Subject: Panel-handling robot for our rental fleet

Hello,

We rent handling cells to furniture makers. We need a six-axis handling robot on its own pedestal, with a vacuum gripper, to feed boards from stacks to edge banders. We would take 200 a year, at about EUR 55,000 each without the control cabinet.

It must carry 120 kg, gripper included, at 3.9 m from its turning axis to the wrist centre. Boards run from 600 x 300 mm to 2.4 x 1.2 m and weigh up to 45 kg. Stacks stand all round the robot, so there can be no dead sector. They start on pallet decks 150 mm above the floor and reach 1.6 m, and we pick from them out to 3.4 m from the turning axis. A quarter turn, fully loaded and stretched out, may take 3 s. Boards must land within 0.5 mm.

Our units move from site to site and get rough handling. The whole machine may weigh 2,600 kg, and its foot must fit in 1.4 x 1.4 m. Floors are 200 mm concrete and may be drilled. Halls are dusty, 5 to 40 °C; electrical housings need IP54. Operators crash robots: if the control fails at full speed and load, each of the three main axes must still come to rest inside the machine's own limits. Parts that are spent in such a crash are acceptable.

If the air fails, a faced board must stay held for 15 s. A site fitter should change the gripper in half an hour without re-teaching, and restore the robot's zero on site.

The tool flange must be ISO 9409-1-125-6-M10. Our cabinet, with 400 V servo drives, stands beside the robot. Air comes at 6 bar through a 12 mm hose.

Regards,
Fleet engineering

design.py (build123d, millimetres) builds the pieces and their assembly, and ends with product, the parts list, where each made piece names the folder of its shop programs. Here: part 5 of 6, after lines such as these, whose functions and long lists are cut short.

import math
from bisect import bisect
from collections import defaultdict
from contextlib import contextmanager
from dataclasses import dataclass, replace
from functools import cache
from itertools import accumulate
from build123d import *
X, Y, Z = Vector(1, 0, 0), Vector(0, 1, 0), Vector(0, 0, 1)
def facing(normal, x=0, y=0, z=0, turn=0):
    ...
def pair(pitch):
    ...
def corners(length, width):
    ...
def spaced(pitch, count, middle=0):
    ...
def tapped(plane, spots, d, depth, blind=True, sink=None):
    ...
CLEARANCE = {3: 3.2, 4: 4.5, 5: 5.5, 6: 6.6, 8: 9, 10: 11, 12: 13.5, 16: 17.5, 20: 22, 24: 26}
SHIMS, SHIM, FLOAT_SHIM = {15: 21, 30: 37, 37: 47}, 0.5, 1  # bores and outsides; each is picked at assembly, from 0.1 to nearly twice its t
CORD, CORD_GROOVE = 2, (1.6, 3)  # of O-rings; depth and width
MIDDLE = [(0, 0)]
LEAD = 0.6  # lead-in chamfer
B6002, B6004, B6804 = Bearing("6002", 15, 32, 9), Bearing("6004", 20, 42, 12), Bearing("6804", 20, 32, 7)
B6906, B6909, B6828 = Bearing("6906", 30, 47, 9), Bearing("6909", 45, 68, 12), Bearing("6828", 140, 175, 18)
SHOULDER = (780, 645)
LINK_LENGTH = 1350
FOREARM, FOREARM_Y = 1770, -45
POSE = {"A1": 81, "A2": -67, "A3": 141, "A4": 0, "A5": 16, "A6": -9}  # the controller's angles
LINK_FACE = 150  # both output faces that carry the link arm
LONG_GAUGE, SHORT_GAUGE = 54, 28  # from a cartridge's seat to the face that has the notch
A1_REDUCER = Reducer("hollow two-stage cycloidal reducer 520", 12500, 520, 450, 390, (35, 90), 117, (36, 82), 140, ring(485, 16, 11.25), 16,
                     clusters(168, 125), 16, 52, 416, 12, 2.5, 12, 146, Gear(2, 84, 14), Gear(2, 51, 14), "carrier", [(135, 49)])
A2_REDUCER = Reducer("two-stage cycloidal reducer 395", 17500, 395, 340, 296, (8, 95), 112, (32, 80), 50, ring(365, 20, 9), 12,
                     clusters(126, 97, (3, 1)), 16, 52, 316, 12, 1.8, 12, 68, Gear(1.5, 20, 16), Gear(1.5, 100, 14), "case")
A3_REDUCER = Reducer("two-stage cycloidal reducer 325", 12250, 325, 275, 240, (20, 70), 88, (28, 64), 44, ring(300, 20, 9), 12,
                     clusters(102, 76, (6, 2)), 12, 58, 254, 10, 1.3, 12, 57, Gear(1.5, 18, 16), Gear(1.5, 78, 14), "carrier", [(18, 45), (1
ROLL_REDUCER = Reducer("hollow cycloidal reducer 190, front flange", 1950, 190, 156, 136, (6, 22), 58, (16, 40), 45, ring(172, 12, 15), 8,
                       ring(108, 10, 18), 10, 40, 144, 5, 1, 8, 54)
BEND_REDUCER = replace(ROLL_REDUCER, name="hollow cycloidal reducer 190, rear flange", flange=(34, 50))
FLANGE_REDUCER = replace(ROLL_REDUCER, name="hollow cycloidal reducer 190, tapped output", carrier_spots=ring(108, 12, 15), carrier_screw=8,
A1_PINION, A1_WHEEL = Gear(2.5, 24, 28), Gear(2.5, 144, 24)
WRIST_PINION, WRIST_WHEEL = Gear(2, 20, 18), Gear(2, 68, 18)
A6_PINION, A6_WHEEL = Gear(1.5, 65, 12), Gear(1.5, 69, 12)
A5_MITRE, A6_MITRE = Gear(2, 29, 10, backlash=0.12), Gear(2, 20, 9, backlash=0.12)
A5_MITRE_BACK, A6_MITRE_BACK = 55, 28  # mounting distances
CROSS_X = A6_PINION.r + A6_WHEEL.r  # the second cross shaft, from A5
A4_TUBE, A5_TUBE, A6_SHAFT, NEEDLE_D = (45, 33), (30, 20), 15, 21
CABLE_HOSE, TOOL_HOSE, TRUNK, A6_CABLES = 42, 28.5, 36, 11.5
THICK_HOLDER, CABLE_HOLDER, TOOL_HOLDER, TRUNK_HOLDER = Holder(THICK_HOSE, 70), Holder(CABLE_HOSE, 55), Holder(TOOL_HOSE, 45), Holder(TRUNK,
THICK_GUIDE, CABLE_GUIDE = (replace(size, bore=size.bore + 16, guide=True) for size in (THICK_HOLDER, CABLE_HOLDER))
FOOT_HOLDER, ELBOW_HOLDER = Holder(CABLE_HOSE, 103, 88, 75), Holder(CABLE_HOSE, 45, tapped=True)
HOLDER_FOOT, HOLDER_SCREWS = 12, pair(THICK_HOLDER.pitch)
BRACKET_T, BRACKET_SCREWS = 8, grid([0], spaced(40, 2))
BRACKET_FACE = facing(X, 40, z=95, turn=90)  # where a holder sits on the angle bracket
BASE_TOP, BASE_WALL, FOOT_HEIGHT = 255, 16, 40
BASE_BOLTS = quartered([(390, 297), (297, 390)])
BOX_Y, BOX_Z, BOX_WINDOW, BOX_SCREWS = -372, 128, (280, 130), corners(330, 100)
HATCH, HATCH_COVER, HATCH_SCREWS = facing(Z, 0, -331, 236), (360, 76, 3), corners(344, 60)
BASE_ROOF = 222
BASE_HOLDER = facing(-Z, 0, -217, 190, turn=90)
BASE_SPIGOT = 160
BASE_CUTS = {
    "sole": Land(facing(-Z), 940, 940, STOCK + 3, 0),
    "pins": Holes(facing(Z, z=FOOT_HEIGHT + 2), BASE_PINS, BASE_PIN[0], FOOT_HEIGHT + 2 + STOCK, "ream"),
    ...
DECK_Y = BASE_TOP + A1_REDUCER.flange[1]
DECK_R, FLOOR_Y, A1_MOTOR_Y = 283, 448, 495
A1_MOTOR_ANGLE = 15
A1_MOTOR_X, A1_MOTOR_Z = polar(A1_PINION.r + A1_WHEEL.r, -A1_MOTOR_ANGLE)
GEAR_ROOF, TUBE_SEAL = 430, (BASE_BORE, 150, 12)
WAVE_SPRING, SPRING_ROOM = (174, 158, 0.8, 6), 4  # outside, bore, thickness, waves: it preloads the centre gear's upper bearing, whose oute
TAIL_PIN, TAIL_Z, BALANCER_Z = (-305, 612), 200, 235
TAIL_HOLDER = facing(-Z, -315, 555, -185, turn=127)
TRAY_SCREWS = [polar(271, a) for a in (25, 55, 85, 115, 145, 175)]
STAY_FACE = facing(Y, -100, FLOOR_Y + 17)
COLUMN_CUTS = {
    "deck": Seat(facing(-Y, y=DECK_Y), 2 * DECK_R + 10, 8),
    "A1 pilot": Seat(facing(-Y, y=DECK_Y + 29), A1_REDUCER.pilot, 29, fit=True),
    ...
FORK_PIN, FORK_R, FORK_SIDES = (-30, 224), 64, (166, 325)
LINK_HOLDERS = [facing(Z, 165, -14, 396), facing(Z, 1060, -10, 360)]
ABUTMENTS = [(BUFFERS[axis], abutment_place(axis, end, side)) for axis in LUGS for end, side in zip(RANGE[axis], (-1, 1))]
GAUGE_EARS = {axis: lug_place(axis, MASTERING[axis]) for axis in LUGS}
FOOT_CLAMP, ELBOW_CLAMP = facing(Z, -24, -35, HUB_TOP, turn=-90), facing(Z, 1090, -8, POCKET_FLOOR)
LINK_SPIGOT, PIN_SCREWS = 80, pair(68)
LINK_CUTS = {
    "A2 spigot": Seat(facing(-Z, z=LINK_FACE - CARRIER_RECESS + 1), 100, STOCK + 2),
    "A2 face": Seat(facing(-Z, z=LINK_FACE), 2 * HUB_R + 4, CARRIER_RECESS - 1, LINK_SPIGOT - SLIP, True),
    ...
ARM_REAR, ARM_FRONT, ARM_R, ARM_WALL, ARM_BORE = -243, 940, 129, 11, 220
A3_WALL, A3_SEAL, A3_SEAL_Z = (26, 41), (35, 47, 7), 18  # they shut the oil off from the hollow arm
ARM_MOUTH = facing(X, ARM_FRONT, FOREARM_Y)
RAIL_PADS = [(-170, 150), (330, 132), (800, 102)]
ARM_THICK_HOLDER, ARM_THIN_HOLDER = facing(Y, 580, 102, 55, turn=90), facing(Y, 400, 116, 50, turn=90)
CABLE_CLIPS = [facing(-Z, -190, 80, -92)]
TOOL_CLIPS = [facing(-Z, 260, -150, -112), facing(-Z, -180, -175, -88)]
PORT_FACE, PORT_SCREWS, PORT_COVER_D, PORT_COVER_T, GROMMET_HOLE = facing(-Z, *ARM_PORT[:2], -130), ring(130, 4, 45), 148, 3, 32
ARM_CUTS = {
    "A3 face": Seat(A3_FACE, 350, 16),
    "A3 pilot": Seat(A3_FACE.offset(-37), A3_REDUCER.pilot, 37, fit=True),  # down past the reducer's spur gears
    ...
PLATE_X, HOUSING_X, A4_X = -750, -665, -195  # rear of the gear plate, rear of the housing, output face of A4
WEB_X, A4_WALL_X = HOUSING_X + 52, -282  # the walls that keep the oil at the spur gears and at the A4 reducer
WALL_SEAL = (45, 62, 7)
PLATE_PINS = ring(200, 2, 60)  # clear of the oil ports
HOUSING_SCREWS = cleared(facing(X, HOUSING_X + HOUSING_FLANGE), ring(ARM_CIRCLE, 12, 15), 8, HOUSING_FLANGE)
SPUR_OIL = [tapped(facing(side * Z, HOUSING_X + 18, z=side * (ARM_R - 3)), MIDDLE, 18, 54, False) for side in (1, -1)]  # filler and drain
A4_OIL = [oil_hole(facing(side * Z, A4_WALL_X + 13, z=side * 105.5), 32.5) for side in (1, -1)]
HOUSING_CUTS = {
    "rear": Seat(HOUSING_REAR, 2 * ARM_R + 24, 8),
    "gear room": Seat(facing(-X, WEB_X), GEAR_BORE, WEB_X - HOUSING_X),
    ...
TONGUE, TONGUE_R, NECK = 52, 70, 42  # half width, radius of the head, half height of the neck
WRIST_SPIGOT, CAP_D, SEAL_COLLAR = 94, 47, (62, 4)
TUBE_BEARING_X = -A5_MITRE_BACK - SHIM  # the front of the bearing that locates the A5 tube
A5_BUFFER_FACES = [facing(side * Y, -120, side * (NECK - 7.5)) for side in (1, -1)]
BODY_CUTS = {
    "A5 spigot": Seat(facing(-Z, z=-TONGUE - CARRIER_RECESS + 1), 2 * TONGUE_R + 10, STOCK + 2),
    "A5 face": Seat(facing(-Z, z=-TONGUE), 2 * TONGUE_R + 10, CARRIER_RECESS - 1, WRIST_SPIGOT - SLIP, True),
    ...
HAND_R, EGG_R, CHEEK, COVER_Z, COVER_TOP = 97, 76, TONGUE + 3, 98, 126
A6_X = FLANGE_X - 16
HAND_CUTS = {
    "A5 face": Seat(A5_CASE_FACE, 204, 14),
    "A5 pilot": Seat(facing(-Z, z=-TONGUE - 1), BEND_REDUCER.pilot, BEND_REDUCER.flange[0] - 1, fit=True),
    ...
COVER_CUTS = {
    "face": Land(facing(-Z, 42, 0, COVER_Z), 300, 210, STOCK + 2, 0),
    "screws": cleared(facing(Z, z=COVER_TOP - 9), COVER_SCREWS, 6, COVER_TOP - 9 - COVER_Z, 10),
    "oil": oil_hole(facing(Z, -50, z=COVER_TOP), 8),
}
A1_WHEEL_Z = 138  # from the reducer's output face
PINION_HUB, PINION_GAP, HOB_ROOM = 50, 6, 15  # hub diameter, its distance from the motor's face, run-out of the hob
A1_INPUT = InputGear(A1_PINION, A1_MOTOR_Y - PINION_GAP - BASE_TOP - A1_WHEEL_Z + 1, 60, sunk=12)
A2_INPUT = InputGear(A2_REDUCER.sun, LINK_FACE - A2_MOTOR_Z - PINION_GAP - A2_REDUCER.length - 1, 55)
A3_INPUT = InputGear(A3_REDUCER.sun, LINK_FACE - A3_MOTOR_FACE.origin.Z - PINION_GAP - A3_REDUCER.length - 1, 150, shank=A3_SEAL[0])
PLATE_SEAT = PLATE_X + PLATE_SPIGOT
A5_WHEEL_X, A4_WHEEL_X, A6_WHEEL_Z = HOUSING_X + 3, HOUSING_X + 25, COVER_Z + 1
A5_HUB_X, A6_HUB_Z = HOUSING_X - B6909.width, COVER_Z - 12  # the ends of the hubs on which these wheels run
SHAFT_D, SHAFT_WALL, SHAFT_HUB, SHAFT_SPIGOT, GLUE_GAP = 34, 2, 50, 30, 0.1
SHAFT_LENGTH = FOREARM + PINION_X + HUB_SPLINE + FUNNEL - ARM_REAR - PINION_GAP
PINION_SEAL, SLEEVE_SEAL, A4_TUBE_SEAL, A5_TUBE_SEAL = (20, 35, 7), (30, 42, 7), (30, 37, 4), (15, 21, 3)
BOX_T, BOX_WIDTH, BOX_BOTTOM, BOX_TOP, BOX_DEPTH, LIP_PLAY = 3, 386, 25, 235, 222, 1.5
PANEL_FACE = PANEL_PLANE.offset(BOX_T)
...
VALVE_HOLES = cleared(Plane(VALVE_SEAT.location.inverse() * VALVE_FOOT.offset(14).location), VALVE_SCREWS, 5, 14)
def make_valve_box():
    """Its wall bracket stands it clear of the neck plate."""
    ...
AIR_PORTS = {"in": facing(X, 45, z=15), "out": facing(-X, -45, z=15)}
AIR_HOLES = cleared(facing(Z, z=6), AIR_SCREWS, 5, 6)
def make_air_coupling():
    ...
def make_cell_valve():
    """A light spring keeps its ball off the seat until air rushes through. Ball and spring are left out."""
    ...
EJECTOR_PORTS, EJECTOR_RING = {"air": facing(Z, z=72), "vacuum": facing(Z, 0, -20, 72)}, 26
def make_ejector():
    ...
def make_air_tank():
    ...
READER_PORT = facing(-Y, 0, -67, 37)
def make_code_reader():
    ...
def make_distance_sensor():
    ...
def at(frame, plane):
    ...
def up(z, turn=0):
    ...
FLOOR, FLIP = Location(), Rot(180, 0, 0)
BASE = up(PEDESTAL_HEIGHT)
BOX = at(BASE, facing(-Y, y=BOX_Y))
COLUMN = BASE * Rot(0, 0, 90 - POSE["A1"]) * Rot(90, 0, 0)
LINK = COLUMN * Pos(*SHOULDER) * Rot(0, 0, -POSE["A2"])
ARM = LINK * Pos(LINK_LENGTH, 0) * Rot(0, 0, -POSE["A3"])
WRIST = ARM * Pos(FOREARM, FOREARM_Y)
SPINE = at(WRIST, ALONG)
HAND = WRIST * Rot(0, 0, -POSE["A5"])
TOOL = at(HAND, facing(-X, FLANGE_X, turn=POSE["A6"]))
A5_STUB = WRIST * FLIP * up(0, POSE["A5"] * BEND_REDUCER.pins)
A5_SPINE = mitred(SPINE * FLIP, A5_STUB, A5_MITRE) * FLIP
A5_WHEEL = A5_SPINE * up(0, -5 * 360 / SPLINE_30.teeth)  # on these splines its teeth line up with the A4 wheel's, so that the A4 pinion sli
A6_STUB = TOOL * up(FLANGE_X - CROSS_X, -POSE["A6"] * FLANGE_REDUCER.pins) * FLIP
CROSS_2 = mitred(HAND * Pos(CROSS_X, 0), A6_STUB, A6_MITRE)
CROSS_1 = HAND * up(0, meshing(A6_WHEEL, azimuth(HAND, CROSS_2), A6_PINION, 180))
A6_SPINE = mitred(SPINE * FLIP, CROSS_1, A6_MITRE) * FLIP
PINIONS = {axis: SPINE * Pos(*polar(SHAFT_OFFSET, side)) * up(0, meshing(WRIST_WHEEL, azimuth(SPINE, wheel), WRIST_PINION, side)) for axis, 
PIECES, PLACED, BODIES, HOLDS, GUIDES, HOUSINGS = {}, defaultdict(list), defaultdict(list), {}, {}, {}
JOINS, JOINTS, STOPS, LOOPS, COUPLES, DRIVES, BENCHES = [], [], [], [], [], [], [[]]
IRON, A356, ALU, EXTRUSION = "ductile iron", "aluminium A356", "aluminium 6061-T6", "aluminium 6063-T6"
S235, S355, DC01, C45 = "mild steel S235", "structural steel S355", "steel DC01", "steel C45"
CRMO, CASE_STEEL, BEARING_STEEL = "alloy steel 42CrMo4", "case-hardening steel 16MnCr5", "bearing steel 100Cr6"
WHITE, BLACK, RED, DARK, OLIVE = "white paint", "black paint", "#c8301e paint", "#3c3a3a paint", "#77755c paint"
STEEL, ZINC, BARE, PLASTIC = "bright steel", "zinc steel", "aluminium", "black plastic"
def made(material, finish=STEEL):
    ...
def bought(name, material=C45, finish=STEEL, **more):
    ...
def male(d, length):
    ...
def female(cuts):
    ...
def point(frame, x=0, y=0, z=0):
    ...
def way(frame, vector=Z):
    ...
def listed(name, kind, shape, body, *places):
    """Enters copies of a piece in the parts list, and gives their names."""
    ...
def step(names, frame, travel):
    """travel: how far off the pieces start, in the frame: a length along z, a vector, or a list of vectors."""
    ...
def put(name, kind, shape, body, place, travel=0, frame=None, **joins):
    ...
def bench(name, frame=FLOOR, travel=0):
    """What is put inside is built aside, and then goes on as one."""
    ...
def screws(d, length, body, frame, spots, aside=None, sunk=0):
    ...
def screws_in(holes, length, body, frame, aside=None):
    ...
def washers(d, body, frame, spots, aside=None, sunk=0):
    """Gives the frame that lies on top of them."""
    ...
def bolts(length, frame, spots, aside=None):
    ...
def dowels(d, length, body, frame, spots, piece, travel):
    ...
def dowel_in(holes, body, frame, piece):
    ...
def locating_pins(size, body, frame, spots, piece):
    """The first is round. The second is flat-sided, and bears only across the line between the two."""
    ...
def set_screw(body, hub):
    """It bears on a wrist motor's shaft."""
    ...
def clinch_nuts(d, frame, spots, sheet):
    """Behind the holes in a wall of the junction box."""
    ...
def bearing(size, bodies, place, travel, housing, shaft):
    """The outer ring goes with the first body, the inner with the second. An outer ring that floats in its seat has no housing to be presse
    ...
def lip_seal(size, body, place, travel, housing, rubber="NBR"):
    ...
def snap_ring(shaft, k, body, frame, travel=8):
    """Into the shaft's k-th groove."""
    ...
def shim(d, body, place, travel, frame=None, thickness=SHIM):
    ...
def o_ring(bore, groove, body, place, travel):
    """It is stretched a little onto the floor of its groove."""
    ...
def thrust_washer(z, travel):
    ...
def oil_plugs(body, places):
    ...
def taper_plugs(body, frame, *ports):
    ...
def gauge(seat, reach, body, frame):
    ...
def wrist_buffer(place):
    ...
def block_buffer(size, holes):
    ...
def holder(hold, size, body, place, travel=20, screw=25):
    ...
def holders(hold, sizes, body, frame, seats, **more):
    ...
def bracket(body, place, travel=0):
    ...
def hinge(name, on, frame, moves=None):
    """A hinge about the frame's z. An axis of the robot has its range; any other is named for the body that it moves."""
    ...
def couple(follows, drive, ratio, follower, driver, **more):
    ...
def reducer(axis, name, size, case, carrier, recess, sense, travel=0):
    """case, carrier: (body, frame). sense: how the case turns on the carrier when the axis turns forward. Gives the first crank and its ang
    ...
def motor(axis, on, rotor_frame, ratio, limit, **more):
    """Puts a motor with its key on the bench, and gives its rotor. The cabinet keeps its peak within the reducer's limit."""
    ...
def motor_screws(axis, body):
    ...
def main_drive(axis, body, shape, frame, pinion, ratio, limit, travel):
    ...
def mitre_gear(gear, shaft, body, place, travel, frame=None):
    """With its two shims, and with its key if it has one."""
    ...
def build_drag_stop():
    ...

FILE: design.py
def build_a1():
    size, carrier = A1_REDUCER, BASE * up(BASE_TOP)
    case = at(COLUMN, facing(Y, y=BASE_TOP))
    hinge("A1", "base", carrier * up(size.discs[0]) * FLIP, "column")
    with bench("base and column", BASE, 80):
        column = put("Rotating column", made(IRON, WHITE), make_rotating_column(), "column", COLUMN)
        put("Hose tray", made(S235, BLACK), make_hose_tray(), "column", COLUMN, Y * -100)
        screws(8, 20, "column", at(COLUMN, facing(-Y, y=DECK_Y - TRAY_T)), TRAY_SCREWS)
        lip_seal(TUBE_SEAL, "column", at(COLUMN, facing(-Y, y=FLOOR_Y + SPRING_ROOM + LEAD + TUBE_SEAL[2])), 130, column)
        kind = bought("wave spring washer for bearing 6828, {} x {} x {}, 490 N".format(*WAVE_SPRING), "spring steel", flexible=True)
        put("Wave spring", kind, make_wave_spring(), "column", at(COLUMN, COLUMN_CUTS["centre bearing"].plane), 130)
        sun = meshing(size.planet, (90 - POSE["A1"]) * size.pins, size.sun, 180)
        with bench("centre gear", carrier, -110):
            centre = put("A1 centre gear", bought("centre gear 84/144 for the hollow cycloidal reducer 520", CASE_STEEL), make_centre_gear(), "A1 centre gear", carrier * up(0, sun))
            bearing(B6828, ("column", "A1 centre gear"), at(COLUMN, facing(Y, y=GEAR_ROOF)), 20, None, centre)
        crank, _ = reducer("A1", "A1 reducer", size, ("column", case), ("base", carrier), BASE_SPIGOT, -1, -60)
        screws(16, 80, "column", case * up(size.flange[0]) * FLIP, size.case_spots)
        with bench("base frame", BASE, -230):
            base = put("Base frame", made(IRON, BLACK), make_base_frame(), "base", BASE)
            put("Cable tube", made(S355), make_cable_tube(), "base", BASE * up(BASE_ROOF), 60, press=base)
            build_drag_stop()
            put("Hatch cover", made(DC01, BLACK), make_hatch_cover(), "base", at(BASE, HATCH), 30)
            screws(5, 12, "base", at(BASE, HATCH.offset(HATCH_COVER[2])), HATCH_SCREWS)
        screws_in(BASE_CUTS["carrier"], 60, "base", BASE)
        holder("base", TRUNK_HOLDER, "base", at(BASE, BASE_HOLDER))
    bolts(75, BASE * up(FOOT_HEIGHT), BASE_BOLTS, 200)
    taper_plugs("column", COLUMN, COLUMN_CUTS["A1 oil"])
    stay = at(COLUMN, STAY_FACE)
    with bench("cable stay", stay, 300):
        bracket("column", stay)
        holder("stay", TRUNK_HOLDER, "column", at(stay, BRACKET_FACE), screw=20)
    screws(8, 20, "column", stay * up(BRACKET_T), BRACKET_SCREWS)
    frame = case * Pos(A1_MOTOR_X, -A1_MOTOR_Z) * up(A1_WHEEL_Z - 1, meshing(A1_WHEEL, sun - 90 + POSE["A1"], A1_PINION, A1_MOTOR_ANGLE))
    pinion = main_drive("A1", "column", make_a1_pinion(), frame, A1_INPUT, size.ratio * A1_WHEEL.teeth / A1_PINION.teeth, size.limit, 420)
    hinge("A1 centre gear", "column", at(COLUMN, facing(Y, y=GEAR_ROOF)))
    couple("A1 centre gear", "A1", size.ratio, centre, crank, planet=True)
    couple("A1 rotor", "A1 centre gear", -A1_WHEEL.teeth / A1_PINION.teeth, pinion, centre)
    holders("tray", [THICK_HOLDER, THICK_GUIDE], "column", COLUMN, TRAY_THICK, screw=20)
    holders("side", [CABLE_HOLDER, CABLE_GUIDE], "column", COLUMN, TRAY_THIN, screw=20)
    gauge(COLUMN_CUTS["A1 gauge"], LONG_GAUGE, "column", COLUMN)


def build_a2():
    size, carrier, case = A2_REDUCER, at(LINK, facing(-Z, z=LINK_FACE)), at(COLUMN, facing(-Z, *SHOULDER, LINK_FACE))
    hinge("A2", "column", case * up(size.discs[0]), "link arm")
    with bench("link arm", LINK, 120):
        put("Link arm", made(IRON, WHITE), make_link_arm(), "link arm", LINK)
        holder("elbow", ELBOW_HOLDER, "link arm", at(LINK, ELBOW_CLAMP), [Z * 12, X * 130, Z * 200])
        screws_in(LINK_CUTS["elbow clamp"], 25, "link arm", LINK)
        crank, turn = reducer("A2", "A2 reducer", size, ("column", case), ("link arm", carrier), LINK_SPIGOT, -1, 30)
        screws_in(reducer_holes(size)[1][0], 120, "link arm", carrier)
        for k, (buffer, _) in enumerate(ABUTMENTS, 1):
            block_buffer(buffer, LINK_CUTS[f"abutment {k} screws"])
        for axis in GAUGE_EARS:
            gauge(LINK_CUTS[f"{axis} gauge"], LONG_GAUGE, "link arm", LINK)
    screws_in(COLUMN_CUTS["A2 case"], 130, "column", COLUMN)
    oil_plugs("column", [COLUMN * place for place in COLUMN_CUTS["A2 oil"].places])
    pinion = main_drive("A2", "column", make_a2_pinion(), carrier * up(size.length + 1, meshing(size.planet, turn, size.sun, 180)), A2_INPUT, size.ratio, size.limit, 220)
    couple("A2 rotor", "A2", size.ratio, pinion, crank, planet=True)


def build_balancer():
    """With the link arm level it takes 6100 N m off A2, of the 11500 that weight and payload ask."""
    kind = lambda grams, finish=BLACK, **more: bought("hydropneumatic balancer cylinder 74/30 x 450 with bushed eyes, bellows and a 5 l accumulator, charged to 60 bar", S355, finish, grams=grams, **more)
    fork = (COLUMN.inverse() * LINK * Pos(*FORK_PIN)).position - Vector(*TAIL_PIN)
    tail = COLUMN * Pos(*TAIL_PIN) * up(BALANCER_Z, math.degrees(math.atan2(fork.Y, fork.X)))
    eye, pin = tail * Pos(fork.length, 0), COLUMN * Pos(*TAIL_PIN) * up(TAIL_Z)

    def fitting(name, what, size, finish, port, body="balancer", frame=tail):
        put(name, bought(f"{what} M{port.d}", S235, finish, threads=male(port.d, FITTING_THREAD)), make_fitting(port.d, *size), body, at(frame, port.plane), 10)
    with bench("balancer", tail, 400):
        step([*listed("Balancer cylinder", kind(32600, threads=female(BALANCER_PORTS)), make_balancer_cylinder(), "balancer", tail),
              *listed("Balancer rod", kind(6400, threads=female([ROD_NIPPLE])), make_balancer_rod(), "balancer rod", eye),
              *listed("Bellows clamp", kind(50, "chrome"), collar(2 * BELLOWS[0] - 2, 2 * BELLOWS[1], -4, 4), "balancer rod", *[at(eye, facing(X, x)) for x in BELLOWS_CLAMPS])], tail, 0)
        for place in ((TAIL_NIPPLE, "balancer", tail), (ROD_NIPPLE, "balancer rod", eye)):
            fitting("Grease nipple", "grease nipple", (9, 13), "chrome", *place)
    BENCHES[-1][-1]["turn"] = {"at": point(tail), "axis": way(tail), "angle": -9}
    fitting("Balancer vent cap", "breather", (22, 22), "#d8c830 plastic", BALANCER_VENT)
    fitting("Balancer plug", "bleed plug", (22, 16), "chrome", BALANCER_PLUG)
    fitting("Balancer valve", "bursting disc holder", (26, 110), "chrome", BALANCER_VALVE)
    put("Pressure gauge", bought("pressure gauge 63, 160 bar, M12", S235, "chrome", grams=200, threads=male(12, 11)), make_pressure_gauge(), "balancer", at(tail, GAUGE_PORT.plane), 15)
    put("Tail pin", made(CRMO, "blackened steel"), make_tail_pin(), "column", pin, 120)
    screws_in(TAIL_PIN_HOLES, 130, "column", pin)
    pin = at(LINK, LINK_CUTS["pin screws"].plane)
    put("Fork pin", made(CRMO, "blackened steel"), make_fork_pin(), "link arm", pin, 160)
    screws_in(FORK_PIN_HOLES, 20, "link arm", pin)
    hinge("balancer", "column", tail)
    JOINTS.append({"name": "balancer rod", "type": "slide", "on": "balancer", "moves": "balancer rod", "at": point(tail, CYLINDER[3] - 30), "axis": way(tail, X),
                   "range": [round(CYLINDER[2] + 20 + ROD[1] - fork.length, 1), round(CYLINDER[3] - 100 + ROD[1] - fork.length, 1)]})
    LOOPS.append({"between": ["balancer rod", "link arm"], "at": point(eye), "axis": way(eye)})


def build_a3():
    size, carrier, case = A3_REDUCER, at(LINK, facing(-Z, LINK_LENGTH, z=LINK_FACE)), at(ARM, facing(-Z, z=LINK_FACE))
    hinge("A3", "link arm", case * up(size.discs[0]), "arm")
    with bench("arm", ARM, -60):
        arm = put("Arm", made(A356, WHITE), make_arm(), "arm", ARM)
        lip_seal(A3_SEAL, "arm", ARM * up(A3_SEAL_Z), 70, arm, "FKM")
        crank, turn = reducer("A3", "A3 reducer", size, ("arm", case), ("link arm", carrier), LINK_SPIGOT, 1, -120)
        screws(12, 80, "arm", case * up(size.flange[0]) * FLIP, size.case_spots)
        dowel_in(ARM_CUTS["extension dowel"], "arm", ARM, arm)
        extension = put("Arm extension", made(ALU, WHITE), make_arm_extension(), "arm", at(ARM, ARM_MOUTH), 20)
        holes = EXTENSION_CUTS["arm"]
        seats = washers(8, "arm", at(at(ARM, ARM_MOUTH), holes.plane), holes.spots, sunk=holes.sink[1])
        screws(8, 40, "arm", seats, holes.spots, sunk=holes.sink[1])
        dowel_in(EXTENSION_CUTS["front dowel"], "arm", at(ARM, ARM_MOUTH), extension)
    screws_in(LINK_CUTS["A3 carrier"], 50, "link arm", LINK)
    pinion = main_drive("A3", "arm", make_a3_pinion(), carrier * up(size.length + 1, meshing(size.planet, turn, size.sun, 180)), A3_INPUT, size.ratio, size.limit, 220)
    couple("A3 rotor", "A3", -size.ratio, pinion, crank, planet=True)


def case_screws(size, body, case):
    """Two of them also hold the bridge with the axis' gauge."""
    frame = case * up(size.flange[0], 90) * FLIP
    screws(8, 35, body, frame, size.case_spots[1:-1])
    put("Gauge bridge", made(S355, WHITE), make_gauge_bridge(), body, frame, X * 40)
    screws_in(BRIDGE_CUTS["screws"], 40, body, frame)
    gauge(BRIDGE_CUTS["roll gauge"], SHORT_GAUGE, body, frame)


def build_wrist_body():
    """With the two inner shafts, which turn in it."""
    body = put("Wrist body", made(IRON, WHITE), make_wrist_body(), "wrist", WRIST)
    for face in A5_BUFFER_FACES:
        wrist_buffer(at(WRIST, face))
    rear, front = (at(SPINE, seat.plane.offset(-seat.depth)) for seat in NEEDLE_SEATS)
    with bench("A5 tube", SPINE, -190):
        tube = put("A5 tube", made(CRMO), make_a5_tube(), "A5 tube", A5_SPINE)
        for place in (rear, front, front * up(14)):
            put("Needle bearing", bought("drawn cup needle bearing HK1512, 15 x 21 x 12", BEARING_STEEL), make_needle_bearing(), "A5 tube", place, 30, press=tube)
        snap_ring(tube, 1, "A5 tube", A5_SPINE, -40)
        bearing(B6906, ("wrist", "A5 tube"), SPINE * up(TUBE_BEARING_X - B6906.width), 45, body, tube)
    shim(37, "wrist", SPINE * up(SEAL_SLEEVE_END), -630)
    with bench("seal sleeve", SPINE, -630):
        sleeve = put("Seal sleeve", made(S355), make_seal_sleeve(), "wrist", SPINE, glue=body)  # retaining compound
        lip_seal(SLEEVE_SEAL, "wrist", SPINE * up(SEAL_SLEEVE_X), -12, sleeve)
    mitre_gear(A5_MITRE, tube, "A5 tube", A5_SPINE * FLIP, [X * 27, Z * -100], WRIST)
    snap_ring(tube, 2, "A5 tube", A5_SPINE, 110)
    with bench("A6 shaft", SPINE, 800):
        centre = put("A6 shaft", made(CRMO), make_a6_shaft(), "A6 rotor", A6_SPINE)
        thrust_washer(SHAFTS["A5 tube"].end, 25)
        mitre_gear(A6_MITRE, centre, "A6 rotor", A6_SPINE * FLIP, -25)
        snap_ring(centre, 1, "A6 rotor", A6_SPINE)
    put("Bore cap", bought(f"sealing cap {CAP_D} x 7", S235, WHITE), make_bore_cap(), "wrist", SPINE * up(57), 20, press=body)

def build_a4():
    """The reducer with its tube, the housing, and the two wheels."""
    size, face = ROLL_REDUCER, at(WRIST, facing(-X, A4_X))
    hinge("A4", "arm", face * up(size.discs[0]), "wrist")
    with bench("A4 reducer", face, 530):
        crank, _ = reducer("A4", "Roll reducer", size, ("arm", face), ("wrist", face), WRIST_SPIGOT, -1)
        tube = put("A4 tube", made(CRMO), make_a4_tube(), "A4 crank 1", SPINE, -60, press=crank)
        snap_ring(tube, 1, "A4 crank 1", SPINE, 20)
        lip_seal(A4_TUBE_SEAL, "A4 crank 1", at(SPINE, A4_TUBE_SEAT.plane), 20, tube)
    screws_in(reducer_holes(size)[1][0], 60, "wrist", face)
    with bench("wrist housing", SPINE, -510):
        housing = put("Wrist housing", made(A356, WHITE), make_wrist_housing(), "arm", WRIST)
        for seat in ("rear seal", "front seal"):
            lip_seal(WALL_SEAL, "arm", at(WRIST, HOUSING_CUTS[seat].plane), 80, housing)
    case_screws(size, "arm", face)
    oil_plugs("arm", [at(WRIST, port.plane) for port in SPUR_OIL])
    taper_plugs("arm", WRIST, *A4_OIL)
    bearing(B6909, ("arm", "A4 crank 1"), SPINE * up(WEB_X), -120, housing, tube)
    put("A4 wheel", made(CASE_STEEL), make_a4_wheel(), "A4 crank 1", SPINE * up(A4_WHEEL_X), -110, press=tube)
    snap_ring(tube, 0, "A4 crank 1", SPINE, 80)
    put("A5 wheel", made(CASE_STEEL), make_a5_wheel(), "A5 tube", A5_WHEEL * up(A5_WHEEL_X), -80)
    snap_ring("A5 tube-1", 0, "A5 tube", A5_SPINE, 40)
    lip_seal(A5_TUBE_SEAL, "A5 tube", SPINE * up(SHAFTS["A5 tube"].start + 0.5), -40, "A5 tube-1")
    thrust_washer(A6_RING_X + FLOAT_SHIM, -40)
    shim(A6_SHAFT, "A6 rotor", SPINE * up(A6_RING_X), -40, thickness=FLOAT_SHIM)
    snap_ring("A6 shaft-1", 0, "A6 rotor", A6_SPINE, 40)
    hinge("A5 tube", "arm", SPINE * up(HOUSING_X) * FLIP)


def build_gear_plate():
    dowels(8, 24, "arm", SPINE * up(HOUSING_X - 11), PLATE_PINS, "Wrist housing-1", -30)
    with bench("gear plate", SPINE, -100):
        plate = put("Gear plate", made(ALU, WHITE), make_gear_plate(), "arm", SPINE * up(PLATE_X))
        bearing(B6909, ("arm", "A5 tube"), SPINE * up(A5_HUB_X), 20, None, "A5 wheel-1")
        for (axis, frame), shape, wheel in zip(PINIONS.items(), (make_a4_pinion_shaft(), make_a5_pinion_shaft()), ("A4 crank 1", "A5 tube")):
            body, name = f"{axis} rotor", f"{axis} pinion shaft"
            lip_seal(PINION_SEAL, "arm", frame * up(HOUSING_X - B6004.width - PINION_SEAL[2] - 1), 30, plate)
            for z, travel in ((PLATE_SEAT, -40), (HOUSING_X - B6004.width, 20)):
                bearing(B6004, ("arm", body), frame * up(z), travel, plate, f"{name}-1")
            pinion = put(name, made(CASE_STEEL), shape, body, frame, 120)
            snap_ring(pinion, 0, body, frame, 50)
            couple(body, wheel, -WRIST_WHEEL.teeth / WRIST_PINION.teeth, pinion, f"{axis} wheel-1")
    with bench("A6 motor", SPINE, -70):
        motor("A6", "arm", A6_SPINE * up(PLATE_X) * FLIP, FLANGE_REDUCER.ratio * A6_WHEEL.teeth / A6_PINION.teeth, FLANGE_REDUCER.limit, **{"with": "A5"})
        sleeve = A6_SPINE * up(PLATE_X + PINION_GAP)
        put("Coupling", bought("sleeve coupling 38 x 52, keyed bore 20, sliding spline 15", threads=female([COUPLING_SCREW])), make_coupling(), "A6 rotor", sleeve, 50)
        set_screw("A6 rotor", sleeve)
    motor_screws("A6", "arm")


def build_a5():
    size, face = BEND_REDUCER, facing(-Z, z=-TONGUE)
    hinge("A5", "wrist", at(WRIST, face) * up(size.discs[0]), "hand")
    lip_seal(WALL_SEAL, "wrist", at(WRIST, BODY_CUTS["support"].plane) * FLIP, -30, "Wrist body-1")
    bearing(B6909, ("wrist", "hand"), at(WRIST, BODY_CUTS["support"].plane), 20, "Wrist body-1", "Bearing sleeve-1")
    put("Swing housing", made(A356, WHITE), make_swing_housing(), "hand", HAND, [Z * -2, X * 220])
    with bench("A5 reducer", HAND, -100):
        crank, _ = reducer("A5", "Bend reducer", size, ("hand", at(HAND, face)), ("wrist", at(WRIST, face)), WRIST_SPIGOT, 1)
        stub = put("A5 stub shaft", made(CRMO), make_a5_stub_shaft(), "A5 crank 1", A5_STUB, -70, press=crank)
        snap_ring(stub, 1, "A5 crank 1", A5_STUB)
        gear = mitre_gear(A5_MITRE, stub, "A5 crank 1", A5_STUB, -35)
        snap_ring(stub, 0, "A5 crank 1", A5_STUB, 20)
    couple("A5 tube", "A5 crank 1", -1, f"Mitre gear {A5_MITRE.teeth}-1", gear)
    screws_in(reducer_holes(size)[1][0], 60, "wrist", at(WRIST, face))
    cup = at(HAND, face.offset(size.flange[1]))
    o_ring(size.pilot, size.pilot, "hand", cup * up(CORD_GROOVE[1] / 2), 15)
    put("Reducer cover", made(ALU, WHITE), make_reducer_cover(), "hand", cup, 20)
    screws_in(CUP_HOLES, 45, "hand", cup)
    taper_plugs("hand", cup, CUP_OIL)
    gauge(HAND_CUTS["A5 gauge"], SHORT_GAUGE, "hand", HAND)


def build_a6():
    size, case, carrier = FLANGE_REDUCER, at(HAND, facing(-X, A6_X)), TOOL * up(TOOL_FLANGE[1])
    hinge("A6", "hand", case * up(size.discs[0]), "tool")
    sleeve_shape, shaft_shape, gears, mitres = make_bearing_sleeve(), make_cross_shaft(), [], []
    for k, (x, frame, name, shape) in enumerate(((0, CROSS_1, "A6 pinion", make_a6_pinion()), (CROSS_X, CROSS_2, "A6 wheel", make_a6_wheel())), 1):
        body, seat = f"cross shaft {k}", HAND * Pos(x, 0)
        with bench(body, seat, 100):
            sleeve = put("Bearing sleeve", made(C45), sleeve_shape, "hand", seat)
            o_ring(41.5, SLEEVE_GROOVE, "hand", seat * up(SLEEVE_RING_Z), -45)
            bearing(B6002, ("hand", body), seat * up(A6_MITRE_BACK + SHIM), -15, sleeve, f"Cross shaft-{k}")
            bearing(B6804, ("hand", body), seat * up(COVER_Z - B6804.width), 15, sleeve, f"{name}-1")
            shaft = put("Cross shaft", made(CRMO), shaft_shape, body, frame, 100)
            mitres.append(mitre_gear(A6_MITRE, shaft, body, frame, -25))
            snap_ring(shaft, 0, body, frame)
        screws_in(SLEEVE_HOLES, 16, "hand", seat)
        gears.append(put(name, made(CASE_STEEL), shape, body, frame * up(A6_WHEEL_Z), 35))
        snap_ring(shaft, 1, body, frame)
        hinge(body, "hand", seat * up(A6_MITRE_BACK + SHIM))
    put("Gear cover", made(A356, WHITE), make_gear_cover(), "hand", HAND, 30)
    screws_in(COVER_CUTS["screws"], 30, "hand", HAND)
    taper_plugs("hand", HAND, COVER_CUTS["oil"], HAND_CUTS["oil"])
    with bench("A6 reducer", case, -100):
        crank, _ = reducer("A6", "Flange reducer", size, ("hand", case), ("tool", carrier), FLANGE_SPIGOT, -1)
        stub = put("A6 stub shaft", made(CRMO), make_a6_stub_shaft(), "A6 crank 1", A6_STUB, -70, press=crank)
        snap_ring(stub, 1, "A6 crank 1", A6_STUB, 20)
        gear = mitre_gear(A6_MITRE, stub, "A6 crank 1", A6_STUB, -25)
        snap_ring(stub, 0, "A6 crank 1", A6_STUB)
    case_screws(size, "hand", case)
    flange = put("Tool flange", made(CRMO), make_tool_flange(), "tool", TOOL, -30)
    screws_in(FLANGE_SCREWS, 20, "tool", TOOL)
    dowels(10, 24, "tool", TOOL * up(-10), TOOL_PIN, flange, -20)
    couple("cross shaft 2", "A6 crank 1", 1, mitres[1], gear)
    couple("cross shaft 1", "cross shaft 2", -A6_WHEEL.teeth / A6_PINION.teeth, *gears)
    couple("A6 rotor", "cross shaft 1", -1, f"Mitre gear {A6_MITRE.teeth}-1", mitres[0])


def build_wrist():
    """It has three oil rooms, each with a filler and a drain: the spur gears, the A4 reducer, and all that lies ahead of it."""
    with bench("wrist", SPINE, 340):
        build_wrist_body()
        build_a4()
        build_gear_plate()
        build_a5()
        build_a6()
    screws(8, 120, "arm", washers(8, "arm", at(WRIST, HOUSING_SCREWS.plane), HOUSING_SCREWS.spots, 100), HOUSING_SCREWS.spots, 100)
    rear, front, length = make_motor_hub(), make_spline_hub(), SHAFT_LENGTH - 2 * SHAFT_HUB
    kind = bought(f"carbon-fibre tube {SHAFT_D} x {SHAFT_WALL}, 130 GPa, ground, cut to {length}", "carbon fibre", PLASTIC, grams=365)
    for (axis, pinion), ratio, more in zip(PINIONS.items(), (ROLL_REDUCER.ratio, BEND_REDUCER.pins), ({}, {"with": "A4"})):
        body, frame = f"{axis} rotor", pinion * up(ARM_REAR - FOREARM + PINION_GAP)
        with bench(f"{axis} motor", frame, -SHAFT_LENGTH - 30):
            motor(axis, "arm", frame * up(-PINION_GAP) * FLIP, ratio * WRIST_WHEEL.teeth / WRIST_PINION.teeth, ROLL_REDUCER.limit, **more)
            with bench(f"{axis} drive shaft", frame, 50):  # bonded with epoxy between centres, then balanced to G 6.3
                tube = put("Drive tube", kind, collar(SHAFT_D - 2 * SHAFT_WALL, SHAFT_D, 0, length), body, frame * up(SHAFT_HUB))
                put("Motor hub", made(CRMO), rear, body, frame, -35, glue=tube)
                put("Spline hub", made(CRMO), front, body, frame * up(SHAFT_LENGTH) * FLIP, -35, glue=tube)
            set_screw(body, frame)
        motor_screws(axis, "arm")


def build_adapter():
    with bench("adapter", TOOL, -30):
        adapter = put("Gripper adapter", made(ALU, BARE), make_gripper_adapter(), "tool", TOOL)
        dowel_in(ADAPTER_PIN, "tool", TOOL, adapter)
        put("Neck plate", made(ALU, OLIVE), make_neck_plate(), "tool", TOOL, -30)
        screws(10, 40, "tool", washers(10, "tool", TOOL * up(NECK_TOP) * FLIP, ADAPTER_SCREWS), ADAPTER_SCREWS)
    screws(10, 35, "tool", washers(10, "tool", TOOL * up(-ADAPTER_TOP) * FLIP, TOOL_SCREWS), TOOL_SCREWS)


def build_gripper_fittings():
    # Without power the ejectors' valves stay open and the release valves shut, so that a stop doesn't drop the panel. Cells that the panel leaves open shut themselves.
    # If the air fails, the check valve shuts, the tank feeds the ejectors for some 4 s, and the pressure switch has the robot set the panel down.
    # The ejectors' non-return valves then hold a faced panel for some 20 s more, at 1.5 l/min of leakage a zone; raw board lets go sooner.
    kind = bought("valve box 24 V 8 W with inlet check valve, pressure switch, two normally open 3/2 valves, two release valves, vacuum switches and a bus node", "PA6", "#e4e4e8 plastic", grams=450)
    put("Valve box", kind, make_valve_box(), "tool", VALVE, Y * -60)
    screws_in(VALVE_HOLES, 25, "tool", VALVE)
    put("Air coupling", bought("quick-release air coupling for hose 12, with wall foot", "brass C360", "chrome"), make_air_coupling(), "tool", AIR_COUPLING, 30)
    screws_in(AIR_HOLES, 16, "tool", AIR_COUPLING)
    kind = bought("blind screw plug M18x1.5 for a spare air port", "PA6", PLASTIC, threads=male(18, FITTING_THREAD))
    put("Neck plug", kind, make_fitting(18, 22, 12), "tool", at(TOOL, NECK_CUTS["port"].plane), 12)
    for seat, length in ((HOSE_SEAT, 20), (READER_SEAT, 16)):
        bracket("tool", at(TOOL, seat), 20)
        screws(8, length, "tool", at(TOOL, seat.offset(BRACKET_T)), BRACKET_SCREWS)
    holder("gripper", TOOL_HOLDER, "tool", at(at(TOOL, HOSE_SEAT), BRACKET_FACE), screw=20)
    put("Code reader", bought("camera code reader 6 W, Power over Ethernet, M12 X-coded socket", ALU, BLACK, grams=450), make_code_reader(), "tool", READER, 20)
    screws(8, 20, "tool", READER * up(HOLDER_FOOT), HOLDER_SCREWS)
    put("Distance sensor", bought("laser distance sensor 24 V 2 W", "ABS", "grey plastic", grams=150), make_distance_sensor(), "tool", SENSOR, 30)
    screws(5, 40, "tool", SENSOR * up(30), pair(22))


def build_gripper():
    """It is plumbed and leak-tested on the bench."""
    ends = [TOOL, TOOL * up(0, 180)]
    with bench("gripper", TOOL, -150):
        put("Gripper deck", made(ALU, BARE), make_gripper_deck(), "tool", TOOL)
        with bench("neck", TOOL, 30):
            neck = put("Neck tube", made(ALU, OLIVE), make_neck_tube(), "tool", TOOL)
            for holes in (NECK_CUTS["upper pins"], NECK_CUTS["lower pins"]):
                locating_pins(NECK_PIN, "tool", at(TOOL, holes.plane), holes.spots, neck)
        screws(12, 45, "tool", washers(12, "tool", TOOL * up(GRIPPER_DECK - DECK_T) * FLIP, NECK_SCREWS), NECK_SCREWS)
        wall, cross_wall, side, end, lid, bar = make_side_wall(), make_bulkhead(), make_hood_side(), make_hood_end(), make_hood_lid(), make_sensor_bar()
        for frame in ends:
            put("Side wall", made(ALU, RED), wall, "tool", frame, X * 30)
            screws_in(SIDE_SCREWS, 20, "tool", frame)
            screws(5, 10, "tool", at(frame, SIDE_FIXINGS.plane), SIDE_FIXINGS.spots)
        for k, frame in enumerate(ends):
            with bench(f"hood {k + 1}", frame, Y * -30):
                put("Bulkhead", made(ALU, RED), cross_wall, "tool", frame)
                screws(5, 10, "tool", at(frame, BULKHEAD_FIXINGS.plane), BULKHEAD_FIXINGS.spots)
                for x in (0, WALL - 2 * HOOD[0]):
                    put("Hood side", made(ALU, RED), side, "tool", frame * Pos(x, 0), Y * -30)
                screws_in(HOOD_SCREWS, 20, "tool", frame)
                put("Hood end", made(ALU, RED), end, "tool", frame, Y * -30)
                screws_in(END_SCREWS, 20, "tool", frame)
                put("Hood lid", made(ALU, BARE), lid, "tool", frame, Y * -250)
                screws_in(LID_SCREWS, 16, "tool", frame)
            screws_in(BULKHEAD_SCREWS, 20, "tool", frame)
            screws_in(CORNER_SCREWS, 20, "tool", frame)
        with bench("gripper floor", TOOL, -100):
            put("Gripper floor", made(ALU, BARE), make_gripper_floor(), "tool", TOOL)
            for seat in EJECTOR_SEATS:
                put("Ejector O-ring", {"bought": "ORING 24x2"}, Solid.make_torus(EJECTOR_RING / 2, 1), "tool", at(TOOL, seat.offset(0.8)), 10)
                put("Ejector", bought("multi-stage vacuum ejector, 6 bar, 300 l/min, with non-return valve and silencer", ALU, BLACK, grams=650), make_ejector(), "tool", at(TOOL, seat), 20)
                screws(5, 16, "tool", at(TOOL, seat.offset(8)), EJECTOR_SCREWS)
            put("Air tank", bought("compressed air reservoir 4 l, 10 bar, with foot", ALU, BARE, grams=1400), make_air_tank(), "tool", at(TOOL, TANK_SEAT), 20)
            screws(5, 12, "tool", at(TOOL, TANK_SEAT.offset(4)), TANK_SCREWS)
            for seat in BAR_SEATS:
                put("Sensor bar", made(ALU, BARE), bar, "tool", at(TOOL, seat), 20)
                screws_in(BAR_CUTS[0], 25, "tool", at(TOOL, seat))
        with bench("suction plate", TOOL, -20):
            plate, seal = put("Suction plate", made(ALU, BARE), make_suction_plate(), "tool", TOOL * up(SUCTION_Z)), make_gasket()
            for y in (-ZONE_Y, ZONE_Y):  # gaskets and mat are self-adhesive closed-cell EPDM
                put("Gasket", made("foam", "dark grey foam"), seal, "tool", TOOL * Pos(0, y, SUCTION_Z + SUCTION_T - GASKET_SEAT), 20, glue=plate)
            cells = SUCTION_CUTS[0]
            kind = bought("self-closing ball check valve M8 for a suction cell, shuts tight at 7 l/min", ALU, BARE, threads=male(cells.d, cells.depth))
            step(listed("Cell valve", kind, make_cell_valve(), "tool", *[TOOL * up(SUCTION_Z) * place for place in cells.places]), TOOL, -10)
        screws(5, 30, "tool", TOOL * up(SUCTION_Z) * FLIP, SOLE_SPOTS)
        put("Foam mat", made("foam", "dark grey foam"), make_foam_mat(), "tool", TOOL * up(SUCTION_Z - FOAM_T), -20, glue=plate)
        build_gripper_fittings()
    screws(12, 35, "tool", washers(12, "tool", at(TOOL, NECK_HOLES.plane), NECK_SCREWS, 150), NECK_SCREWS, 150, NECK_HOLES.sink[1])


VALVE, AIR_COUPLING = at(TOOL, VALVE_SEAT), at(TOOL, AIR_SEAT)
READER, SENSOR = at(at(TOOL, READER_SEAT), BRACKET_FACE), at(at(TOOL, BAR_SEATS[3]), SENSOR_SEAT)
BOARD_FRAME, PANEL_STUD = at(BOX, BOARD_SEAT.offset(ENCLOSURE_WALL + SPACER)), at(BOX, on_panel(PANEL_EARTH)) * up(-BOX_T) * FLIP


def build_junction_box():
    """The earth bar and the earth screws sit on spots that are left bare."""
    with bench("junction box", BOX, 60):
        box = put("Junction box", made(DC01, BLACK), make_junction_box(), "base", BOX)
        with bench("left box side", BOX, X * -20):
            left = put("Left box side", made(DC01, BLACK), make_left_box_side(), "base", BOX, weld=box)  # TIG, tight all round
            for plane in BOX_EARTHS:
                clinch_nuts(6, at(BOX, plane), MIDDLE, left)
        right = put("Right box side", made(DC01, BLACK), make_right_box_side(), "base", BOX, X * 20, weld=box)
        put("Box rim", made(S235, BLACK), make_box_rim(), "base", BOX, 20, at(BOX, RIM_PLANE), weld=[box, left, right])
        kind = bought("membrane cable entry plate {} x {}, TPE on a steel frame, IP65".format(*ENTRY), "TPE", "grey plastic")
        put("Entry plate", kind, make_entry_plate(), "base", BOX, [Z * 20, Y * 200])
        screws_in(ENTRY_HOLES, 6, "base", BOX, (Y + Z) * 200)
        put("Earth bar", bought("earth terminal bar, 8 ways of 10 mm2", "brass C360", "brass", threads=female([EARTH_BAR_THREADS])), make_earth_bar(), "base", at(BOX, EARTH_BAR), 20)
        screws(6, 12, "base", at(BOX, EARTH_BAR.offset(-BOX_T)) * FLIP, EARTH_BAR_SCREWS)
    for plane in BOX_EARTHS:
        screws(6, 10, "base", at(BOX, plane), MIDDLE)
    screws(8, 16, "base", BOX * Pos(0, BOX_Z, BOX_T), BOX_SCREWS)


def build_resolver_box():
    """It keeps dust, water and the motor wires' noise off the board. Each gland clamps its cable's screen all round."""
    seat, fine = at(BOX, BOARD_SEAT), lambda threads: [{**thread, "pitch": 1.5} for thread in threads]
    with bench("resolver box", seat, [Y * -30, Z * 220]):
        kind = bought("die-cast enclosure 188 x 120 x 82, IP65, drilled to order", "aluminium A380", BARE, threads=female([ENCLOSURE_THREADS]) + fine(female(GLAND_THREADS)))
        put("Resolver box", kind, make_enclosure(), "base", seat)
        kind, shape = bought("EMC cable gland M12x1.5 for screened cables of 3 to 6.5", "brass C360", "chrome", threads=fine(male(12, 8))), make_gland()
        for k, place in enumerate((at(seat, plane) for plane in GLANDS), 1):
            HOLDS[f"gland{k}"] = {"by": put("Cable gland", kind, shape, "base", place, 12), "at": point(place, z=16), "along": way(place)}
    spacers = [BOARD_FRAME * Pos(*spot, -SPACER) for spot in BOARD_SCREWS]
    step(listed("Board spacer", bought("aluminium round spacer M3 x 7, plain, outside 6", ALU, BARE), collar(CLEARANCE[3], 6, 0, SPACER), "base", *spacers), BOARD_FRAME, 80)
    put("Resolver board", made("FR4", "green"), make_resolver_board(), "base", BOARD_FRAME, 80)
    screws(3, 16, "base", BOARD_FRAME * up(BOARD[2]), BOARD_SCREWS)
    put("Resolver box lid", bought("die-cast lid 188 x 120 with EMC gasket, IP65", "aluminium A380", BARE), make_enclosure_lid(), "base", seat * up(ENCLOSURE[2]), 20)
    screws(4, 12, "base", seat * up(ENCLOSURE[2] + ENCLOSURE_LID), ENCLOSURE_SCREWS)


def build_connector_panel():
    ring_nut, = female([tapped(facing(Z, z=22), MIDDLE, 23, 12)])
    on = lambda spot, z=0: at(BOX, on_panel(spot).offset(z))
    rim = at(BOX, RIM_PLANE.offset(RIM_T))
    put("Panel gasket", made("foam", "dark grey foam"), make_panel_gasket(), "base", rim, 20, glue="Box rim-1")  # self-adhesive closed-cell EPDM
    kind = bought(f"spacer ring {CLEARANCE[5]} x {RIM_SPACER} x {RIM_GAP}, steel", S235, ZINC)
    step(listed("Gasket spacer", kind, collar(CLEARANCE[5], RIM_SPACER, 0, RIM_GAP), "base", *[rim * Pos(*spot) for spot in PANEL_SCREWS]), rim, 10)
    with bench("connector panel", at(BOX, PANEL_FACE), 60):
        panel = put("Connector panel", made(DC01, BLACK), make_connector_panel(), "base", BOX)
        for name, (size, spot) in CONNECTORS.items():
            clinch_nuts(4, on(spot), corners(*size.screws), panel)
            put(f"{name} socket", bought(f"heavy-duty bulkhead socket with flange gasket and locking lever, IP65, size {size.size}", "aluminium A380", "grey paint", grams=2 * size.flange[1]), make_panel_socket(size), "base", on(spot), 20)
            screws(4, 10, "base", on(spot, 4), corners(*size.screws))
        put("Data socket", bought("M23 flange socket with gasket, 17 poles, IP67", "zinc", ZINC, threads=[{**ring_nut, "male": True}]), make_data_socket(), "base", on(DATA_SOCKET), 20)
        put("Dummy socket", bought("M23 dummy flange socket with cap", "PA6", "#d8d040 plastic"), make_dummy_socket(), "base", on(SPARE_SOCKET), 20)
        for spot in (DATA_SOCKET, SPARE_SOCKET):
            screws(3, 6, "base", on(spot, 3), DATA_SCREWS)
        put("Air union", bought("push-in bulkhead union 12, M18x1.5", "brass C360", "chrome", threads=male(18, 14)), make_air_union(), "base", on(AIR_UNION), 20)
        nut = bought("bulkhead nut M18x1.5", "brass C360", "chrome", threads=female([tapped(Plane.XY, MIDDLE, 18, 6)]))
        put("Union nut", nut, make_union_nut(), "base", on(AIR_UNION, -BOX_T), -25)
        for d, spots in BLANKS.items():
            shape = make_blanking_plug(d)
            for spot in spots:
                put(f"Blanking plug {d}", bought(f"blanking grommet {d}", "TPE", "#a8acb4 plastic"), shape, "base", on(spot), 15, snap=panel)
        put("Square cap", bought(f"square blanking cap {SQUARE_HOLE}", "TPE", "#d07a3c plastic"), make_square_cap(), "base", on(SQUARE_CAP), 15, snap=panel)
        screws(5, 8, "base", at(BOX, PANEL_FACE), SPARE_SCREWS)
        screws(5, 12, "base", on(PANEL_EARTH), MIDDLE)
        put("Nut M5", {"bought": "ISO4032 M5", "finish": ZINC}, make_nut(), "base", PANEL_STUD, 12)
    screws(5, 10, "base", at(BOX, PANEL_FACE), PANEL_SCREWS)
    for name, (size, spot) in CONNECTORS.items():
        kind = bought(f"heavy-duty hood with side entry M{size.gland}, size {size.size}", "aluminium A380", "#b4b6b8 paint", grams=5 * size.hood[1])
        put(f"{name} plug", kind, make_hood_plug(size), "base", on(spot), 25, snap=f"{name} socket-1")
    put("Data plug", bought("M23 angled plug, 17 poles", "zinc", ZINC, grams=140, threads=[ring_nut]), make_data_plug(), "base", on(DATA_SOCKET), 20)

def build_hose_holders():
    holders("tail", [THICK_HOLDER], "column", COLUMN, [TAIL_HOLDER])
    holders("link", [THICK_GUIDE] * 2, "link arm", LINK, LINK_HOLDERS)
    holders("shoulder", [FOOT_HOLDER], "link arm", LINK, [FOOT_CLAMP])
    holders("forearm", [THICK_HOLDER], "arm", ARM, [ARM_THICK_HOLDER])
    holders("arm", [CABLE_HOLDER], "arm", ARM, [ARM_THIN_HOLDER])
    holders("motors", [TOOL_HOLDER], "arm", ARM, CABLE_CLIPS)
    holders("flank", [TOOL_HOLDER] * 2, "arm", ARM, TOOL_CLIPS)
    for name, shape, spot in zip(POSTS, (make_rear_post(), make_middle_post(), make_front_post()), RAIL_PADS):
        put(name, made(ALU, BARE), shape, "arm", at(ARM, facing(Y, *spot)), 20)
    rail = put("Hose rail", made(EXTRUSION, BARE), make_hose_rail(), "arm", ARM * Pos(0, RAIL_Y + RAIL / 2), Y * 30)
    put("Rail cap", bought(f"push-in end cap for profile {RAIL} x {RAIL}", "TPE", PLASTIC), make_rail_cap(), "arm", at(ARM, facing(-X, RAIL_X[0], RAIL_Y + RAIL / 2)), 15, press=rail)
    for x, y in RAIL_PADS:
        seat, (bore, d, t) = at(ARM, facing(Y, x, RAIL_Y + RAIL)), RAIL_WASHER
        put("Large washer", bought(f"large washer ISO7093, {bore} x {d} x {t}", S235, ZINC), collar(bore, d, 0, t), "arm", seat, 10)
        screws(10, round(RAIL_Y + RAIL - y + 14, -1), "arm", seat * up(t), MIDDLE)


def build_port_cover():
    """It is threaded on the A6 motor's leads, and shut once they are plugged."""
    port = at(ARM, PORT_FACE)
    cover = put("Port cover", made(ALU, WHITE), make_port_cover(), "arm", port, 20)
    screws(5, 12, "arm", port * up(PORT_COVER_T), PORT_SCREWS)
    grommet = put("Grommet", bought(f"split cable grommet {GROMMET_HOLE} for a bundle of {A6_CABLES}", "rubber", "black rubber"), make_grommet(), "arm", port, 15, snap=cover)
    HOLDS["grommet"] = {"by": grommet, "at": point(port, z=PORT_COVER_T / 2), "along": way(port), "after": grommet}


# ---------------------------------------------------------------- wiring
# The cabinet stands elsewhere, with the fused 400 V supply, six servo drives, 24 V outputs with 2 A fuses, and the two-channel stop circuit that cuts them.
# Motor connector: 3 x 400 V from a drive to each motor (A1 to A3 20 A, 51 A peak; A4 to A6 5.7 A, 13 A peak), and 24 V 1 A to its brake.
# All windings give 1.4 N m/A, and so 380 V at 4500 rpm. The drives' torques hold at low speed; at full speed a motor gives its rated power.
# Earth: 16 mm2 from the cabinet to the junction box. Its bar joins the motor connector's frame, the six motors and the panel; a strap goes on to the pedestal.
# Data connector: 24 V 0.2 A and RS-422 to the resolver board, which excites each resolver (3.1 V, 26 mA, 8 kHz), and reads it and the winding's probe, over screened twisted pairs.
# Tool connector: 24 V 0.5 A and the bus to the valve box, which feeds the distance sensor. Its screened module takes Ethernet, with PoE from the cabinet's switch, to the code reader.
# Air union: 6 bar to the valve box, and from there to the tank and the two ejectors. A thin hose joins each zone to its switch and its release valve.

DATA_PINS = ["+24V", "GND", "TX+", "TX-", "RX+", "RX-"]
COLOURS = ["red", "blue", "green", "yellow", "grey", "pink", "white", "brown"]


def resolver_pins(axis):
    return [f"REF{axis}", "GND", f"SIN{axis}+", f"SIN{axis}-", f"COS{axis}+", f"COS{axis}-", f"TEMP{axis}", "GND"]


def end(on, frame, by, **more):
    return {"on": on, "by": by, "at": point(frame), "out": way(frame), **more}


def loose(frame, spot, along):
    return {"at": point(frame, *spot), "along": way(frame, Vector(along).normalized())}


def via(frame, *spots):
    return [point(frame, *spot) for spot in spots]


def covered(cover, *run):
    return {"via": list(run), "cover": cover}


def behind_panel(spot, depth=12):
    return at(BOX, on_panel(spot)) * up(-depth) * FLIP


def earth_ways(ways):
    return end("Earth bar-1", at(BOX, EARTH_BAR) * Pos(sum(ways) / len(ways), 0, 12), "ferrule", row=way(BOX, X), pitch=EARTH_WAYS[1] - EARTH_WAYS[0])


# The tool hose wears, and is changed by itself: it plugs into the robot's harness between the two holders on the arm's flank.
TOOL_LINES = {"air": ("fitting", 0, {"kind": "PU hose 12x8", "d": 12}), "bus": ("M12 4", 18, {"kind": "4x0.34 screened robot cable", "d": SIGNAL_CABLE, "amps": 0.5}),
              "net": ("M12 X", -18, {"kind": "Cat6A screened robot cable for torsion, four twisted pairs, 100 ohm", "d": NET_CABLE, "amps": 0.15})}
TOOL_HOLDS, TAILS = ("flank2", "gripper"), {"air": 182, "bus": 145, "net": 145}


def couplers(out, other):
    middle = sum((clip.offset(TOOL_HOLDER.height).origin for clip in TOOL_CLIPS), Vector()) / 2
    return {f"{name} coupler": {"by": by, "body": "arm", "at": point(ARM, *(middle + Y * lane)), "out": way(ARM, out), "mates": f"{other}.{name} coupler"}
            for name, (by, lane, _) in TOOL_LINES.items()}


def tool_harness():
    ends = {"air": end("Air coupling-1", at(AIR_COUPLING, AIR_PORTS["in"]), "fitting"), "bus": end("Valve box-1", at(VALVE, VALVE_PORTS["bus"]), "M12 4"),
            "net": end("Code reader-1", at(READER, READER_PORT), "M12 X"), **couplers(-X, "Robot")}
    holds = {**{name: HOLDS[name] for name in TOOL_HOLDS}, "neck": loose(at(at(TOOL, HOSE_SEAT), BRACKET_FACE), (-35, 0, TOOL_HOLDER.height), X),
             "fan": loose(at(ARM, TOOL_CLIPS[1]), (40, 0, TOOL_HOLDER.height), X),
             **{f"rail{k}": {"tie": "Hose rail-1", **loose(ARM, (x, RAIL_Y + RAIL - 8, -(RAIL + TOOL_HOSE) / 2), X)} for k, x in enumerate(spaced(TIE_PITCH, TIES, sum(RAIL_X) / 2), 1)}}
    runs = [
        *[[f"{name} coupler", TAILS[name], "fan"] for name in TOOL_LINES],
        # The loop from the rail's end is as short as the whole turns of A4 and A6 together allow
        covered("conduit 21", "fan", 41, "flank2", 900, *via(ARM, (-400, -200, -120), (-520, -70, -100), (-490, 125, -90), (-340, 220, -65)),
                *[word for k in range(1, TIES) for word in (f"rail{k}", TIE_PITCH + 2)], f"rail{TIES}", 2140,
                *via(TOOL, (300, 90, 340), (450, 210, 100), (560, 380, -130), (540, 540, -220), (390, 520, -170), (240, 380, -10), (110, 280, 80), (10, 245, 0)), "gripper"),
        ["gripper", 35, "neck"], ["neck", 315, *via(TOOL, (-70, 230, -255), (-130, 130, -215)), "air"],
        ["neck", 585, *via(TOOL, (70, 230, -255), (140, 100, -200), (150, -70, -110)), "bus"],
        covered("sleeve", "neck", 1020, *via(TOOL, (60, 220, -262), (138, 120, -262), (135, -160, -262), (20, -270, -250), (-150, -290, -225), (-240, -325, -195)), "net"),
    ]
    return {"name": "Tool hose", "ends": ends, "holds": holds, "runs": runs, "cables": [{**cable, "from": f"{name} coupler", "to": name} for name, (_, _, cable) in TOOL_LINES.items()]}
